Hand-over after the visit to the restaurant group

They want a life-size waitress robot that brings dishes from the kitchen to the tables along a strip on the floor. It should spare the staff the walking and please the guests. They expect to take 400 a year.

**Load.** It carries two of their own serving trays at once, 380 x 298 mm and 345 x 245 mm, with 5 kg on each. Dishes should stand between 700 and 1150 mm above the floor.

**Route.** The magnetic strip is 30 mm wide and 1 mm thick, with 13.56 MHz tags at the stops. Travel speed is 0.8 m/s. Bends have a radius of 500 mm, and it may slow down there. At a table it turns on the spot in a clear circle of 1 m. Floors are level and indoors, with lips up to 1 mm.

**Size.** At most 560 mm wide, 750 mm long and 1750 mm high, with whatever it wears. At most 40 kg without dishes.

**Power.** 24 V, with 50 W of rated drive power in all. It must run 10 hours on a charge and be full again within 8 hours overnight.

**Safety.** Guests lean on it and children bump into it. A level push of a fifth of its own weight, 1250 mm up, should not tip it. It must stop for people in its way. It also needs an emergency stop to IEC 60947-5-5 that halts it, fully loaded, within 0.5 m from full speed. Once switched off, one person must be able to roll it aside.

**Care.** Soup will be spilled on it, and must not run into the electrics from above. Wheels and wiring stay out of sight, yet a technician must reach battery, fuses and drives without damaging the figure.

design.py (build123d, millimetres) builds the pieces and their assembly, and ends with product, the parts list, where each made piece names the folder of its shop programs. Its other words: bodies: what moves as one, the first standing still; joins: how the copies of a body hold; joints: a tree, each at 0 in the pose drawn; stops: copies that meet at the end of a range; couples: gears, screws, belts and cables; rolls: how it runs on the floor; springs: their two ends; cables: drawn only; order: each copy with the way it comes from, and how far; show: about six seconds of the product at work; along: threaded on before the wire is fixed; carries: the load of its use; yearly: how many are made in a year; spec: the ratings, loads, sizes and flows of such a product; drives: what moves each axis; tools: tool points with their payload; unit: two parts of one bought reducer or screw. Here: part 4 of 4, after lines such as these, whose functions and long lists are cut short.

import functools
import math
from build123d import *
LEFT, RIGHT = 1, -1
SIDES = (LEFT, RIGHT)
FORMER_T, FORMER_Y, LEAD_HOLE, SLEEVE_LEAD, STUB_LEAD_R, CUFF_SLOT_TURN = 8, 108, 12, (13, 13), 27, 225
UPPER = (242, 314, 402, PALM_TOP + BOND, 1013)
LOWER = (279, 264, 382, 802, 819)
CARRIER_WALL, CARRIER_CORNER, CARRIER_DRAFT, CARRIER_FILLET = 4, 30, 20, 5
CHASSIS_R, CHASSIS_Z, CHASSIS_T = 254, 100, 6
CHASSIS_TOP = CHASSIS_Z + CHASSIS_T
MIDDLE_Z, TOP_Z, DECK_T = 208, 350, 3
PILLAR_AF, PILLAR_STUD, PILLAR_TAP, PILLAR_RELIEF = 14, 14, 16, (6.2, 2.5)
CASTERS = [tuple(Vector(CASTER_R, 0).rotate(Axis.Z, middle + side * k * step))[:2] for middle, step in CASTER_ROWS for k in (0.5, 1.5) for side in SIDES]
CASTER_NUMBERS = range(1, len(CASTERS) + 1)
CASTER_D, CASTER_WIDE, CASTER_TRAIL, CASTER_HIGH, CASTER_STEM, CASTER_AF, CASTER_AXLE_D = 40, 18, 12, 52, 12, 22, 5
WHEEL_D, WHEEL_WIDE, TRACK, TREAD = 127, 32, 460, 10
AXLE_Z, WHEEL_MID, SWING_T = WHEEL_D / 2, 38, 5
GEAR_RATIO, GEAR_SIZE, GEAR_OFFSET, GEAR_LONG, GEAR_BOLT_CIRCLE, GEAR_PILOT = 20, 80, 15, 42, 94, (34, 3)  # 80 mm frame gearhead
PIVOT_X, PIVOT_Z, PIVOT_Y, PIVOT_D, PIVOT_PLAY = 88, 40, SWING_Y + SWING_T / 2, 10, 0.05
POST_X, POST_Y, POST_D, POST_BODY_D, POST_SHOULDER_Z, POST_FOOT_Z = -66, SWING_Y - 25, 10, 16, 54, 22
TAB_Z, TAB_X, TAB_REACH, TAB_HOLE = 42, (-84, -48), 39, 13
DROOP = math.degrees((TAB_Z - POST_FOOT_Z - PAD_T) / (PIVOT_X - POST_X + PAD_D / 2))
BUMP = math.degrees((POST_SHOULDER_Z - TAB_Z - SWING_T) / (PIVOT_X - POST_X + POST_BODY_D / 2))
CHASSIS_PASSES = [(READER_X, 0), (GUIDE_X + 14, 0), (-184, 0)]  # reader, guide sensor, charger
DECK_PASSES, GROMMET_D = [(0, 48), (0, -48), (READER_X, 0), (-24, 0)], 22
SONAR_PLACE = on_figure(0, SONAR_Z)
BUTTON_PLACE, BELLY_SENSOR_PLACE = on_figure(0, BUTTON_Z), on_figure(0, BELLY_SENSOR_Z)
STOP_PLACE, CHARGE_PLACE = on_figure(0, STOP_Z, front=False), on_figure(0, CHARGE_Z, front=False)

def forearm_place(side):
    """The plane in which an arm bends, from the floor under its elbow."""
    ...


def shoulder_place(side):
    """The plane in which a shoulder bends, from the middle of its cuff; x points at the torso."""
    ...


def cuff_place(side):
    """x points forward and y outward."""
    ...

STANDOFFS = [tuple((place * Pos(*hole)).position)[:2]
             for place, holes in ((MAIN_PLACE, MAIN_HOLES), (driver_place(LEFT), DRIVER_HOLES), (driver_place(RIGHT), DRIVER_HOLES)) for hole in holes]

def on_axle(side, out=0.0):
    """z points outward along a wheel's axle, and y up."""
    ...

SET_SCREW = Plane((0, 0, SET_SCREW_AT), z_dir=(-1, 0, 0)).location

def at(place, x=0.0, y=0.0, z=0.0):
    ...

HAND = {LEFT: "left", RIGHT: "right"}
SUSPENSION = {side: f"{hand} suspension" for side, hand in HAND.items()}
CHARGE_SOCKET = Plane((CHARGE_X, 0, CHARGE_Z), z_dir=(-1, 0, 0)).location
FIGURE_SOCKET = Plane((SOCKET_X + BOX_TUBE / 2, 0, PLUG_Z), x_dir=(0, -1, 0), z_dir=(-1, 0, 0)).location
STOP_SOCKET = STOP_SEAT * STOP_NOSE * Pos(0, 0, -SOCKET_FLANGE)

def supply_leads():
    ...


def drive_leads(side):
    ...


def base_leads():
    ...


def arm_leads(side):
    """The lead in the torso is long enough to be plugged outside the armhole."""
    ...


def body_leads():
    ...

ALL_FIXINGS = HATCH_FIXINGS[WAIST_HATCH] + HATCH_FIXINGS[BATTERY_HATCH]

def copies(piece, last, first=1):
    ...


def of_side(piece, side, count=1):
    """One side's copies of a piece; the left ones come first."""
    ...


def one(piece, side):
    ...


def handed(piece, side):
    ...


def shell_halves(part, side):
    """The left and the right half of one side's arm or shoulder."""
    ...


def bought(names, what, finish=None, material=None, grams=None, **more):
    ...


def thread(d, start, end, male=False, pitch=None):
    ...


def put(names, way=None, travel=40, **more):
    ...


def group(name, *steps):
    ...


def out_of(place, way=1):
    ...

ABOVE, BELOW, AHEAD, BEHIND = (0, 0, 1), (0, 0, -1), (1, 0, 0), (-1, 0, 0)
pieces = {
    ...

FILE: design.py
    # The casters' stems and the screws of chassis, drives, mast and shoulders are set with medium threadlocker
    **bought("Board screw, Module screw, Eye screw, Resistor screw", "ISO7045 M3x6"), **bought("Neck post screw", "ISO7045 M3x8"),
    **bought("Speaker screw", "ISO7380 M4x6"), **bought("Bracket screw, Rail foot screw, Hatch screw, Strut toe screw", "ISO7380 M4x8"),
    **bought("Guide screw, Rail screw", "ISO7380 M4x10"), **bought("Key screw, Reader screw", "ISO7380 M4x14"),
    **bought("Strut foot screw", "ISO7380 M4x12"), **bought("Wheel screw, Pad screw, Palm screw", "ISO7380 M5x12"),
    **bought("Clamp screw, Tray screw", "ISO4762 M4x8"), **bought("Housing screw", "ISO4762 M4x10"), **bought("Collar screw", "ISO10642 M5x20"),
    **bought("Post screw", "ISO4762 M5x12"), **bought("Motor screw", "ISO4762 M5x60"), **bought("Fork screw", "ISO10642 M4x10"),
    **bought("Set screw", "ISO4026 M4x8"), **bought("Pillar screw", "ISO4762 M8x16"), **bought("Caster screw, Spigot screw, Shoulder screw", "ISO4762 M8x20"),
    **bought("Rack sensor screw", "ISO10642 M3x16"), **bought("Strut head screw", "ISO10642 M4x12"), **bought("Plate screw", "ISO10642 M3x8"),
}
pieces["Lower pillar"]["threads"] = [thread(8, (0, 0, MIDDLE_Z - CHASSIS_TOP), (0, 0, MIDDLE_Z - CHASSIS_TOP - PILLAR_TAP))]

bodies, joins, joints = {"frame": ["Chassis plate-1"]}, [], []
for s in SIDES:
    hand, swing = HAND[s], SUSPENSION[s]
    bodies[swing] = [handed("swing arm", s), *[one(p, s) for p in ("Pivot sleeve", "Bearing housing", "Gearhead", "Motor stator", "Encoder")],
                     *of_side("Pivot bush", s, 2), *of_side("Bearing outer ring", s, 2), *of_side("Housing screw", s, 4), *of_side("Motor screw", s, 4)]
    bodies[f"{hand} wheel"] = [*[one(p, s) for p in ("Axle", "Axle circlip", "Bearing spacer", "Wheel hub", "Tyre", "Gearhead output", "Shaft key", "Set screw")],
                               *of_side("Bearing inner ring", s, 2), *of_side("Wheel screw", s, 4)]
    bodies[f"{hand} rotor"] = [one("Motor rotor", s)]
    joints += [
        {"name": swing, "type": "hinge", "on": "frame", "moves": swing, "at": [PIVOT_X, s * PIVOT_Y, PIVOT_Z], "axis": [0, 1, 0], "range": [-DROOP, BUMP]},
        {"name": f"{hand} wheel", "type": "hinge", "on": swing, "moves": f"{hand} wheel", "at": [0, s * TRACK / 2, AXLE_Z], "axis": [0, 1, 0]},
        {"name": f"{hand} rotor", "type": "hinge", "on": swing, "moves": f"{hand} rotor", "at": list(at(on_axle(s), 0, GEAR_OFFSET, -70)), "axis": [0, 1, 0]},
    ]
    arm_halves, shoulder_halves = shell_halves("Arm", s), shell_halves("Shoulder", s)
    joins += [
        [one("Pivot sleeve", s), handed("swing arm", s), "weld"],  # MIG fillets
        *[[bush, one("Pivot sleeve", s), "press"] for bush in of_side("Pivot bush", s, 2)],
        *[[seat, one("Bearing housing", s), "press"] for seat in of_side("Bearing outer ring", s, 2)],
        *[[seat, one("Axle", s), "press"] for seat in of_side("Bearing inner ring", s, 2)],
        [one("Axle circlip", s), one("Axle", s), "snap"], [one("Pivot clip", s), one("Pivot pin", s), "snap"],
        [one("Tyre", s), one("Wheel hub", s), "glue"], [one("Stop pad", s), one("Pad washer", s), "glue"],
        [one("Foam strip", s), "Battery clamp-1", "glue"], [one("Fuse holder", s), "Rail-1", "snap"],
        [one("Shoulder pin", s), handed("arm core", s), "weld"],  # MIG, in a jig: both flares filled, and fillets above and below
        *[[boss, handed("arm core", s), "weld"] for boss in of_side("Palm boss", s, 2)],  # TIG plug weld
        [*arm_halves, "glue"], [*shoulder_halves, "glue"], *[[half, one("Cuff former", s), "glue"] for half in arm_halves + shoulder_halves],
        *[[half, one("Shoulder former", s), "glue"] for half in shoulder_halves], [one("Cuff former", s), handed("arm core", s), "glue"],
        [one("Shoulder stop", s), "Shoulder bar-1", "press"],
        *[[one("Armhole seal", s), half, "glue"] for half in shoulder_halves],
        [one("Palm plate", s), "Upper carrier-1", "glue"],  # elastic adhesive, over the whole plate
        *[[one(f"{part} strip", s), half, "glue"] for part, halves in (("Arm", arm_halves), ("Shoulder", shoulder_halves)) for half in halves],
        *[[handed(f"{strip} strip", s), f"{shell} {half}-1", "glue"] for strip, shell in (("seam", "Skirt"), ("torso", "Torso"), ("head", "Head")) for half in ("front", "back")],
        [one("Key window", s), one("Key case", s), "glue"], [one("Touch key", s), one("Key window", s), "glue"],
    ]
for k, (x, y) in enumerate(CASTERS, 1):
    bodies[f"caster {k} swivel"], bodies[f"caster {k} wheel"] = [f"Caster fork-{k}"], [f"Caster wheel-{k}"]
    joints += [
        {"name": f"caster {k} swivel", "type": "hinge", "on": "frame", "moves": f"caster {k} swivel", "at": [x, y, CASTER_HIGH - 8], "axis": [0, 0, 1]},
        {"name": f"caster {k} wheel", "type": "hinge", "on": f"caster {k} swivel", "moves": f"caster {k} wheel", "at": [x - CASTER_TRAIL, y, CASTER_D / 2], "axis": [0, 1, 0]},
    ]
joins += [
    *[[tube, deck, "weld"] for tube in copies("Upright", 4) for deck in ("Top deck-1", "Waist plate-1")],  # MIG fillets
    ["Waist socket-1", "Waist plate-1", "weld"], ["Plug plate-1", "Waist socket-1", "weld"], ["Waist spigot-1", "Spine flange-1", "weld"],  # MIG fillets
    ["Spine-1", "Spine flange-1", "weld"], ["Shoulder bar-1", "Spine-1", "weld"], ["Neck post-1", "Shoulder bar-1", "weld"],  # MIG fillets
    *[[standoff, "Middle deck-1", "press"] for standoff in copies("Standoff", len(STANDOFFS))],
    *[[grommet, "Middle deck-1", "snap"] for grommet in copies("Grommet", len(DECK_PASSES))],
    *[[bushing, "Chassis plate-1", "snap"] for bushing in copies("Chassis bushing", len(CHASSIS_PASSES))],
    ["Loom grommet-1", "Top deck-1", "snap"], ["Breaker-1", "Rail-1", "snap"], ["Charge diode-1", "Rail-1", "snap"],
    *[[f"Skirt block-{k}", f"Skirt {half}-1", "glue"] for k, half in ((1, "front"), (2, "back"), (3, "back"), (4, "front"))],
    *[[f"{shell} front-1", f"{shell} back-1", "glue"] for shell in ("Skirt", "Torso", "Head")],
    *[[f"{shell} {half}-1", f"{other}-1", "glue"] for half in ("front", "back")
      for shell, others in (("Skirt", ("Hem trim", "Waist collar")), ("Torso", (f"Skirt {half}", "Waist collar", "Neck collar")), ("Head", ("Neck collar",)))
      for other in others],
    ["Neck collar-1", "Neck post-1", "glue"], ["Visor lip-1", "Head front-1", "glue"],
    ["Waist hatch frame-1", "Skirt back-1", "glue"], ["Battery hatch frame-1", "Skirt back-1", "glue"],
    ["Waist hatch seal-1", "Waist hatch-1", "glue"], ["Battery hatch seal-1", "Battery hatch-1", "glue"],
    *[[nut, "Waist hatch frame-1", "glue"] for nut in copies("Hatch nut", 2)], *[[nut, "Battery hatch frame-1", "glue"] for nut in copies("Hatch nut", 6, 3)],
    ["Visor-1", "Visor lip-1", "glue"], ["Sonar-1", "Skirt front-1", "glue"],  # both in silicone, which peels off; the eye board leaves through the face
    ["Upper tray-1", "Upper carrier-1", "rests"], ["Lower tray-1", "Lower carrier-1", "rests"],
    # The cap grips by its band, and the neckerchief is knotted round the neck
    *[[worn, f"{shell} {half}-1", "rests"] for worn, shell in (("Cap-1", "Head"), ("Neckerchief-1", "Torso")) for half in ("front", "back")],
]


def drive_unit_steps(side):
    hand, outside, inside = HAND[side], (0, side, 0), (0, -side, 0)
    rings = list(zip(of_side("Bearing outer ring", side, 2), of_side("Bearing inner ring", side, 2)))
    bushes = of_side("Pivot bush", side, 2)
    return [
        group(f"{hand} swing arm", put(handed("swing arm", side)), put(one("Pivot sleeve", side), outside, 30)), put(f"@{hand} swing arm"),
        put(bushes[0], outside, 20), put(bushes[1], inside, 20),
        group(f"{hand} hub", put(one("Bearing housing", side)), put(rings[0], inside, 20), put(one("Bearing spacer", side), outside, 30), put(rings[1], outside, 12),
              put(one("Axle", side), outside, 45), put(one("Axle circlip", side), in_place="opened")),
        group(f"{hand} wheel", put(one("Wheel hub", side)), put(one("Tyre", side), outside)),
        put(f"@{hand} hub", outside, 20), put(of_side("Housing screw", side, 4), outside),
        put([one(p, side) for p in ("Gearhead", "Gearhead output", "Shaft key", "Motor stator", "Motor rotor", "Encoder")], path=[[0, -side * 40, 0], [0, 0, 100]]),
        put(of_side("Motor screw", side, 4), inside, 65), put(one("Set screw", side), out_of(on_axle(side) * SET_SCREW), 20),
        put(f"@{hand} wheel", outside), put(of_side("Wheel screw", side, 4), outside, 20),
        put(one("Pivot fork", side), ABOVE, 80), put(one("Pivot pin", side), outside, 65), put(one("Pivot clip", side), ABOVE, 25),
    ]


def arm_steps(side):
    hand, inside, outside = HAND[side], (0, -side, 0), (0, side, 0)
    slot = Plane(cuff_place(side) * Rot(0, 0, CUFF_SLOT_TURN)).x_dir
    halves = []
    for part, place in (("Arm", forearm_place(side)), ("Shoulder", shoulder_place(side))):
        left, name, (first, second) = Plane(place).y_dir, f"{hand} {part.lower()} half", shell_halves(part, side)
        halves += [group(name, put(first), put(one(f"{part} strip", side), -left, 30)), put(f"@{name}", left, 70), put(second, -left, 60)]
    return [
        group(f"{hand} core", put(handed("arm core", side)), put(of_side("Palm boss", side, 2), ABOVE, 30), put(one("Shoulder pin", side), inside, 20)),
        group(f"{hand} former", put(one("Shoulder former", side)), put(one("Lead socket", side), inside, 25), put(one("Lead socket nut", side), outside, 15)),
        group(f"{hand} arm", put(f"@{hand} core"), put(one("Cuff former", side), -slot, 50), *halves, put(f"@{hand} former", inside, 60), put(one("Lead plug", side), inside, 15),
              put(one("Armhole seal", side), inside, 40)),
    ]


def strut_steps(side):
    hand, outside, k = HAND[side], (0, side, 0), 3 if side == LEFT else 4
    return [
        group(f"{hand} window", put(one("Key window", side)), put(one("Touch key", side), (0, -side, 0), 10)),
        group(f"{hand} strut", put(one("Strut", side)), put(one("Key case", side), outside, 10), put(of_side("Key screw", side, 2), (0, -side, 0), 20),
              put(f"Lead socket-{k}", (0, -side, 0), 25), put(f"Lead socket nut-{k}", outside, 25), put(f"@{hand} window", outside, 15)),
    ]


def panel_steps(names, nut, place):
    return [put(names, out_of(place), 35), put(nut, out_of(place, -1), 30)]


# Welded groups are coated before anything is fitted to them, and each group is wired up to its plugs before it is closed
order = [
    put("Chassis plate-1"), put(copies("Chassis bushing", len(CHASSIS_PASSES)), ABOVE, 15),
    group("guide", put("Guide bracket-1"), put("Guide sensor-1", AHEAD, 10), put(copies("Guide screw", 2), BEHIND)),
    group("charger", put("Charge bracket-1"), *panel_steps("Charging socket-1", "Socket nut-1", CHARGE_SOCKET)),

    put("@guide", BELOW, 20), put("@charger", BELOW, 20), put(copies("Bracket screw", 4), BELOW, 100),
    put("Loudspeaker-1", ABOVE, 20), put(copies("Speaker screw", 4), ABOVE),
    put(copies("Spring post", 2), BELOW, 20), put(copies("Post screw", 2), ABOVE, 20), put(copies("Spring", 2), BELOW, 80),
    *[group(f"{HAND[s]} drive", *drive_unit_steps(s)) for s in SIDES],
    *[step for s in SIDES for step in (put(f"@{HAND[s]} drive", BELOW, 130), put(of_side("Fork screw", s, 4), ABOVE, 30))],
    *[group(f"pad {k}", put(f"Pad washer-{k}"), put(f"Stop pad-{k}", ABOVE, 10)) for k in (1, 2)],
    put("@pad 1", BELOW, 30), put("@pad 2", BELOW, 30), put(copies("Pad screw", 2), BELOW, 30),
    group("reader", put("Tag reader-1"), put(copies("Reader spacer", 2), ABOVE, 15)), put("@reader", BELOW, 100), put(copies("Reader screw", 2), ABOVE, 30),
    put(copies("Lower pillar", 4), ABOVE, 60), put(copies("Pillar screw", 4), BELOW, 100),
    put(copies("Caster riser", len(CASTERS)), BELOW, 100), put(copies("Caster screw", len(CASTERS)), ABOVE, 30),
    put("Battery tray-1", ABOVE, 120), put(copies("Tray screw", 4), ABOVE, 40),
    *[put([f"Caster {part}-{k}" for part in ("plate", "fork", "wheel")], BELOW, 100) for k in CASTER_NUMBERS],
    group("deck", put("Middle deck-1"), put(copies("Standoff", len(STANDOFFS)), BELOW, 15), put(copies("Grommet", len(DECK_PASSES)), ABOVE, 15),
          put(["Main board-1", *copies("Driver board", 2), "Radio-1", "Voice module-1"], ABOVE, 20),
          put(copies("Board screw", len(STANDOFFS)) + copies("Module screw", 4), ABOVE, 20)),
    put("@deck", ABOVE, 120), put(copies("Upper pillar", 4), ABOVE, 20),
    group("tower", put("Top deck-1"), put(copies("Upright", 4), ABOVE, 20), put("Waist plate-1", ABOVE, 20), put("Waist socket-1", BELOW, 20), put("Plug plate-1", AHEAD, 20)),
    group("mast", put("@tower"), put("Loom grommet-1", ABOVE, 15), *panel_steps("Figure socket-1", "Figure socket nut-1", FIGURE_SOCKET),
          put(copies("Rail foot", 2), ABOVE, 20), put(copies("Rail foot screw", 4), ABOVE, 80),
          put("Rail-1", BEHIND, 20), put(copies("Rail screw", 2), BEHIND, 20), put(copies("Rail nut", 2), AHEAD, 15),
          put([*copies("Fuse holder", 2), "Breaker-1", "Charge diode-1"], BEHIND, 20), put("Brake resistor-1", ABOVE, 20), put(copies("Resistor screw", 2), ABOVE, 20)),
    put("@mast", ABOVE, 20), put(copies("Pillar screw", 8, 5), ABOVE, 20),
    group("skirt back", put("Skirt back-1"), put(["Waist hatch frame-1", "Battery hatch frame-1"], AHEAD, 260),
          *[put(f"Hatch nut-{k}", out_of(place, -1), 10) for k, place in enumerate(ALL_FIXINGS, 1)], put(["Skirt block-2", "Skirt block-3"], AHEAD, 200)),
    group("skirt", put("Skirt front-1"), put("Sonar-1", out_of(SONAR_PLACE, -1), 30),
          *panel_steps(["Power button-1", "Power button ring-1", "Power button cap-1"], "Panel nut-1", BUTTON_PLACE),
          *panel_steps("Belly sensor-1", "Panel nut-2", BELLY_SENSOR_PLACE), put(["Skirt block-1", "Skirt block-4"], BEHIND, 200),
          put(["Left seam strip-1", "Right seam strip-1"], BEHIND, 30), put("@skirt back", BEHIND, 30), put("Hem trim-1", BELOW, 20)),
    group("yoke", put("Spine flange-1"), put("Waist spigot-1", BELOW, 20), put("Spine-1", ABOVE, 20), put("Shoulder bar-1", ABOVE, 20), put("Neck post-1", BEHIND, 20)),
    group("backbone", put("@yoke"), put(copies("Shoulder stop", 2), AHEAD, 30), put("Waist collar-1", BELOW, 150), put(copies("Collar screw", 4), BELOW, 30),
          put("Neck collar-1", ABOVE, 190), put(copies("Eye spacer", 2), AHEAD, 20), put(copies("Neck post screw", 2), BEHIND, 40)),
    group("torso back", put("Torso back-1"), *panel_steps(["Stop button-1", "Stop button cap-1"], "Panel nut-3", STOP_PLACE), put("Lead plug-7", out_of(STOP_SOCKET), 15),
          put(["Left torso strip-1", "Right torso strip-1"], AHEAD, 120)),
    group("head back", put("Head back-1"), put(["Left head strip-1", "Right head strip-1"], AHEAD, 30)), group("face", put("Head front-1"), put("Visor lip-1", BEHIND, 100)),
    *arm_steps(LEFT), *arm_steps(RIGHT),
    # Each arm slides in to its stop, and its screw is tightened to 20 N m through the armpit, 30 mm deep; so it comes off the finished robot too
    group("figure", put("@skirt"), put("@backbone", ABOVE, 140), put("@torso back", BEHIND, 150), put("Torso front-1", AHEAD, 150),
          put("@head back", BEHIND, 110), put("@face", AHEAD, 100), put("Eye board-1", AHEAD, 60), put(copies("Eye screw", 2), AHEAD, 60), put("Visor-1", AHEAD, 70),
          *[step for s in SIDES for step in (put(f"@{HAND[s]} arm", (0, s, 0), 130), put(one("Shoulder screw", s), BELOW, 70))]),
    # Two screws and one plug, all facing the waist hatch: with these out the figure lifts off, and boards, drives and wheels lie open
    put("@figure", ABOVE, 980), put(copies("Spigot screw", 2), BEHIND, 110), put("Figure plug-1", BEHIND, 140),
    group("clamp", put("Battery clamp-1"), put("Foam strip-1", BELOW, 10), put("Foam strip-2", AHEAD, 10)),
    put("Battery-1", BEHIND, 230), put("@clamp", path=[[0, 0, 12], [-120, 0, 0]]), put(copies("Clamp screw", 2), BEHIND, 100),
    put("Battery plug-1", path=[[0, 0, 12], [-70, 0, 0]]),
    *strut_steps(LEFT), *strut_steps(RIGHT),
    group("rack", put("Upper carrier-1"), put(copies("Palm plate", 2), BELOW, 20), put(copies("Plate screw", 4), ABOVE, 30),
          put(copies("Rack sensor", 2), BELOW, 20), put(copies("Rack sensor screw", 4), ABOVE, 30),
          put("@left strut", BELOW, 30), put("@right strut", BELOW, 30), put(copies("Strut head screw", 4), ABOVE, 20),
          put("Lower carrier-1", BELOW, 30), put(copies("Strut foot screw", 4) + copies("Strut toe screw", 4), BELOW, 30)),
    put("@rack", path=[[0, 0, 3], [330, 0, 0]]), put(copies("Palm screw", 4), ABOVE, 40),
    *[put(f"Lead plug-{k}", (0, -side, 0), 15) for k, side in zip((3, 4, 5, 6), 2 * SIDES)],
    group("waist hatch", put("Waist hatch-1"), put("Waist hatch seal-1", AHEAD, 10)),
    group("battery hatch", put("Battery hatch-1"), put("Battery hatch seal-1", AHEAD, 10)),
    put("@waist hatch", BEHIND, 100), put("@battery hatch", BEHIND, 100), *[put(f"Hatch screw-{k}", out_of(place), 15) for k, place in enumerate(ALL_FIXINGS, 1)],
    put("Lower tray-1", path=[[0, 0, 20], [280, 0, 0]]), put("Upper tray-1", ABOVE, 40),
    put("Neckerchief-1", in_place="tied"), put("Cap-1", ABOVE, 120),
]

product = {
    "name": "Tape-guided waitress robot",
    "yearly": 400,
    "pieces": pieces, "bodies": bodies, "joins": joins, "joints": joints, "order": order,
    "stops": [{"joint": SUSPENSION[s], "at": end, "between": [handed("swing arm", s), one(stop, s)]} for s in SIDES for end, stop in ((-DROOP, "Stop pad"), (BUMP, "Spring post"))],
    "springs": [{"copy": one("Spring", s), "from": [SUSPENSION[s], [POST_X, s * POST_Y, TAB_Z + SWING_T]], "to": ["frame", [POST_X, s * POST_Y, CHASSIS_Z]]} for s in SIDES],
    "couples": [{"follows": f"{HAND[s]} rotor", "drive": f"{HAND[s]} wheel", "ratio": GEAR_RATIO, "between": [one("Motor rotor", s), one("Gearhead output", s)], "unit": True} for s in SIDES],
    # 25 W at 3000 rpm through 20:1 gives 1.47 N m at 150 rpm, or 1 m/s, of which the controller uses 0.8; the peak is the drivers' limit of 3.5 A
    "drives": [{"joint": f"{HAND[s]} wheel", "by": [one("Motor stator", s), one("Motor rotor", s)], "rated": 1.47, "peak": 3, "speed": 900, "brake": False} for s in SIDES],
    "rolls": {"along": [1, 0, 0], "wheels": [*[[f"{HAND[s]} wheel", one("Tyre", s)] for s in SIDES], *[[f"caster {k} wheel", f"Caster wheel-{k}"] for k in CASTER_NUMBERS]]},
    "tools": [{"on": f"{name} carrier-1", "at": [c[0], 0, c[3] + CARRIER_WALL], "payload_kg": 5} for name, c in (("Upper", UPPER), ("Lower", LOWER))],
    "carries": [{"on": [f"{name} tray-1"], "newtons": 49} for name in ("Upper", "Lower")],
    # Rails
    #   battery 24 V, 8 A peak: battery plug, 10 A fuse, two-pole breaker, main board "supply" (1.5 mm2)
    #   charge 29 V, 8 A: rear socket, a second 10 A fuse, blocking diode, the breaker's battery side (1.5 mm2); the socket is dead without the charger
    #   motor 24 V, 7 A peak: two relays in series on the main board, "left power" and "right power", driver boards, motors (0.75 mm2);
    #     it is charged through 47 ohm before the last contact closes, and is measured behind each relay, so that a welded contact bars the next start
    #   logic 24 V, 0.4 A: through the power button to the converter, the stop button and the guide sensor ("guide")
    #   5 V, 1.2 A: LM2596 on the main board, for all the rest
    #   ground meets the frame at one plated hole of the main board, from which a green lead runs to a screw in the chassis plate
    # Signals, each in one cable with its supply; sockets that carry different things have different pin counts
    #   encoders: driver board, then "left signal" and "right signal", which also carry each driver's inputs, enable, current and fault line
    #   drivers: a DRV8245 bridge each (40 milliohm; under 1 W at 3.5 A). Comparators limit a motor to 3.5 A forward and 3 A against that,
    #     which swings the loaded casters round in a turn on the spot, and brakes with about 80 N;
    #     the controller's usual ramp is 0.6 m/s2, or 31 N. The right motor's plug is wired crossed
    #   emergency stop button: on a plug of its own, in series with both relays' coils, as is the power button on the belly; they drop, cut both drives and
    #     lay the motor rail on the 2.2 ohm, 50 W brake resistor, which stops the loaded robot with 86 N at most, in about 0.4 m from 0.8 m/s
    #   "brake": the resistor's return, through a third relay on the logic rail, so the brake stays on while the emergency stop is latched. A capacitor
    #     holds that relay in for about 2 s after a trip or switching off; then the robot wheels freely, with no tool and no hatch opened
    #   "charger": the charger's plug bridges two poles, which holds a relay open; "guide" and "reader" share an RS-485 line
    #   "figure": one loom to the plug behind the waist hatch, for power and stop buttons, sonar, belly sensor, eyes and both arms;
    #     each arm has a plug at the shoulder, one at its key and one at its rack sensor
    #   "radio"; "voice" feeds the loudspeaker through the voice module
    "cables": [*supply_leads(), *drive_leads(LEFT), *drive_leads(RIGHT), *base_leads(), *arm_leads(LEFT), *arm_leads(RIGHT), *body_leads()],
    # The way back is pushed by hand, as the controller never drives the robot backward
    "show": [{"move": {"roll": 1200}, "seconds": 2.4}, {"light": True, "seconds": 1.2},
             {"move": {f"caster {k} swivel": 180 for k in CASTER_NUMBERS}, "seconds": 0.6}, {"move": {"roll": 300}, "seconds": 2}],
    "spec": {"grams": 40000, "size": [None, 560, None], "volts": 24, "watts": 50, "run_hours": 10},
}
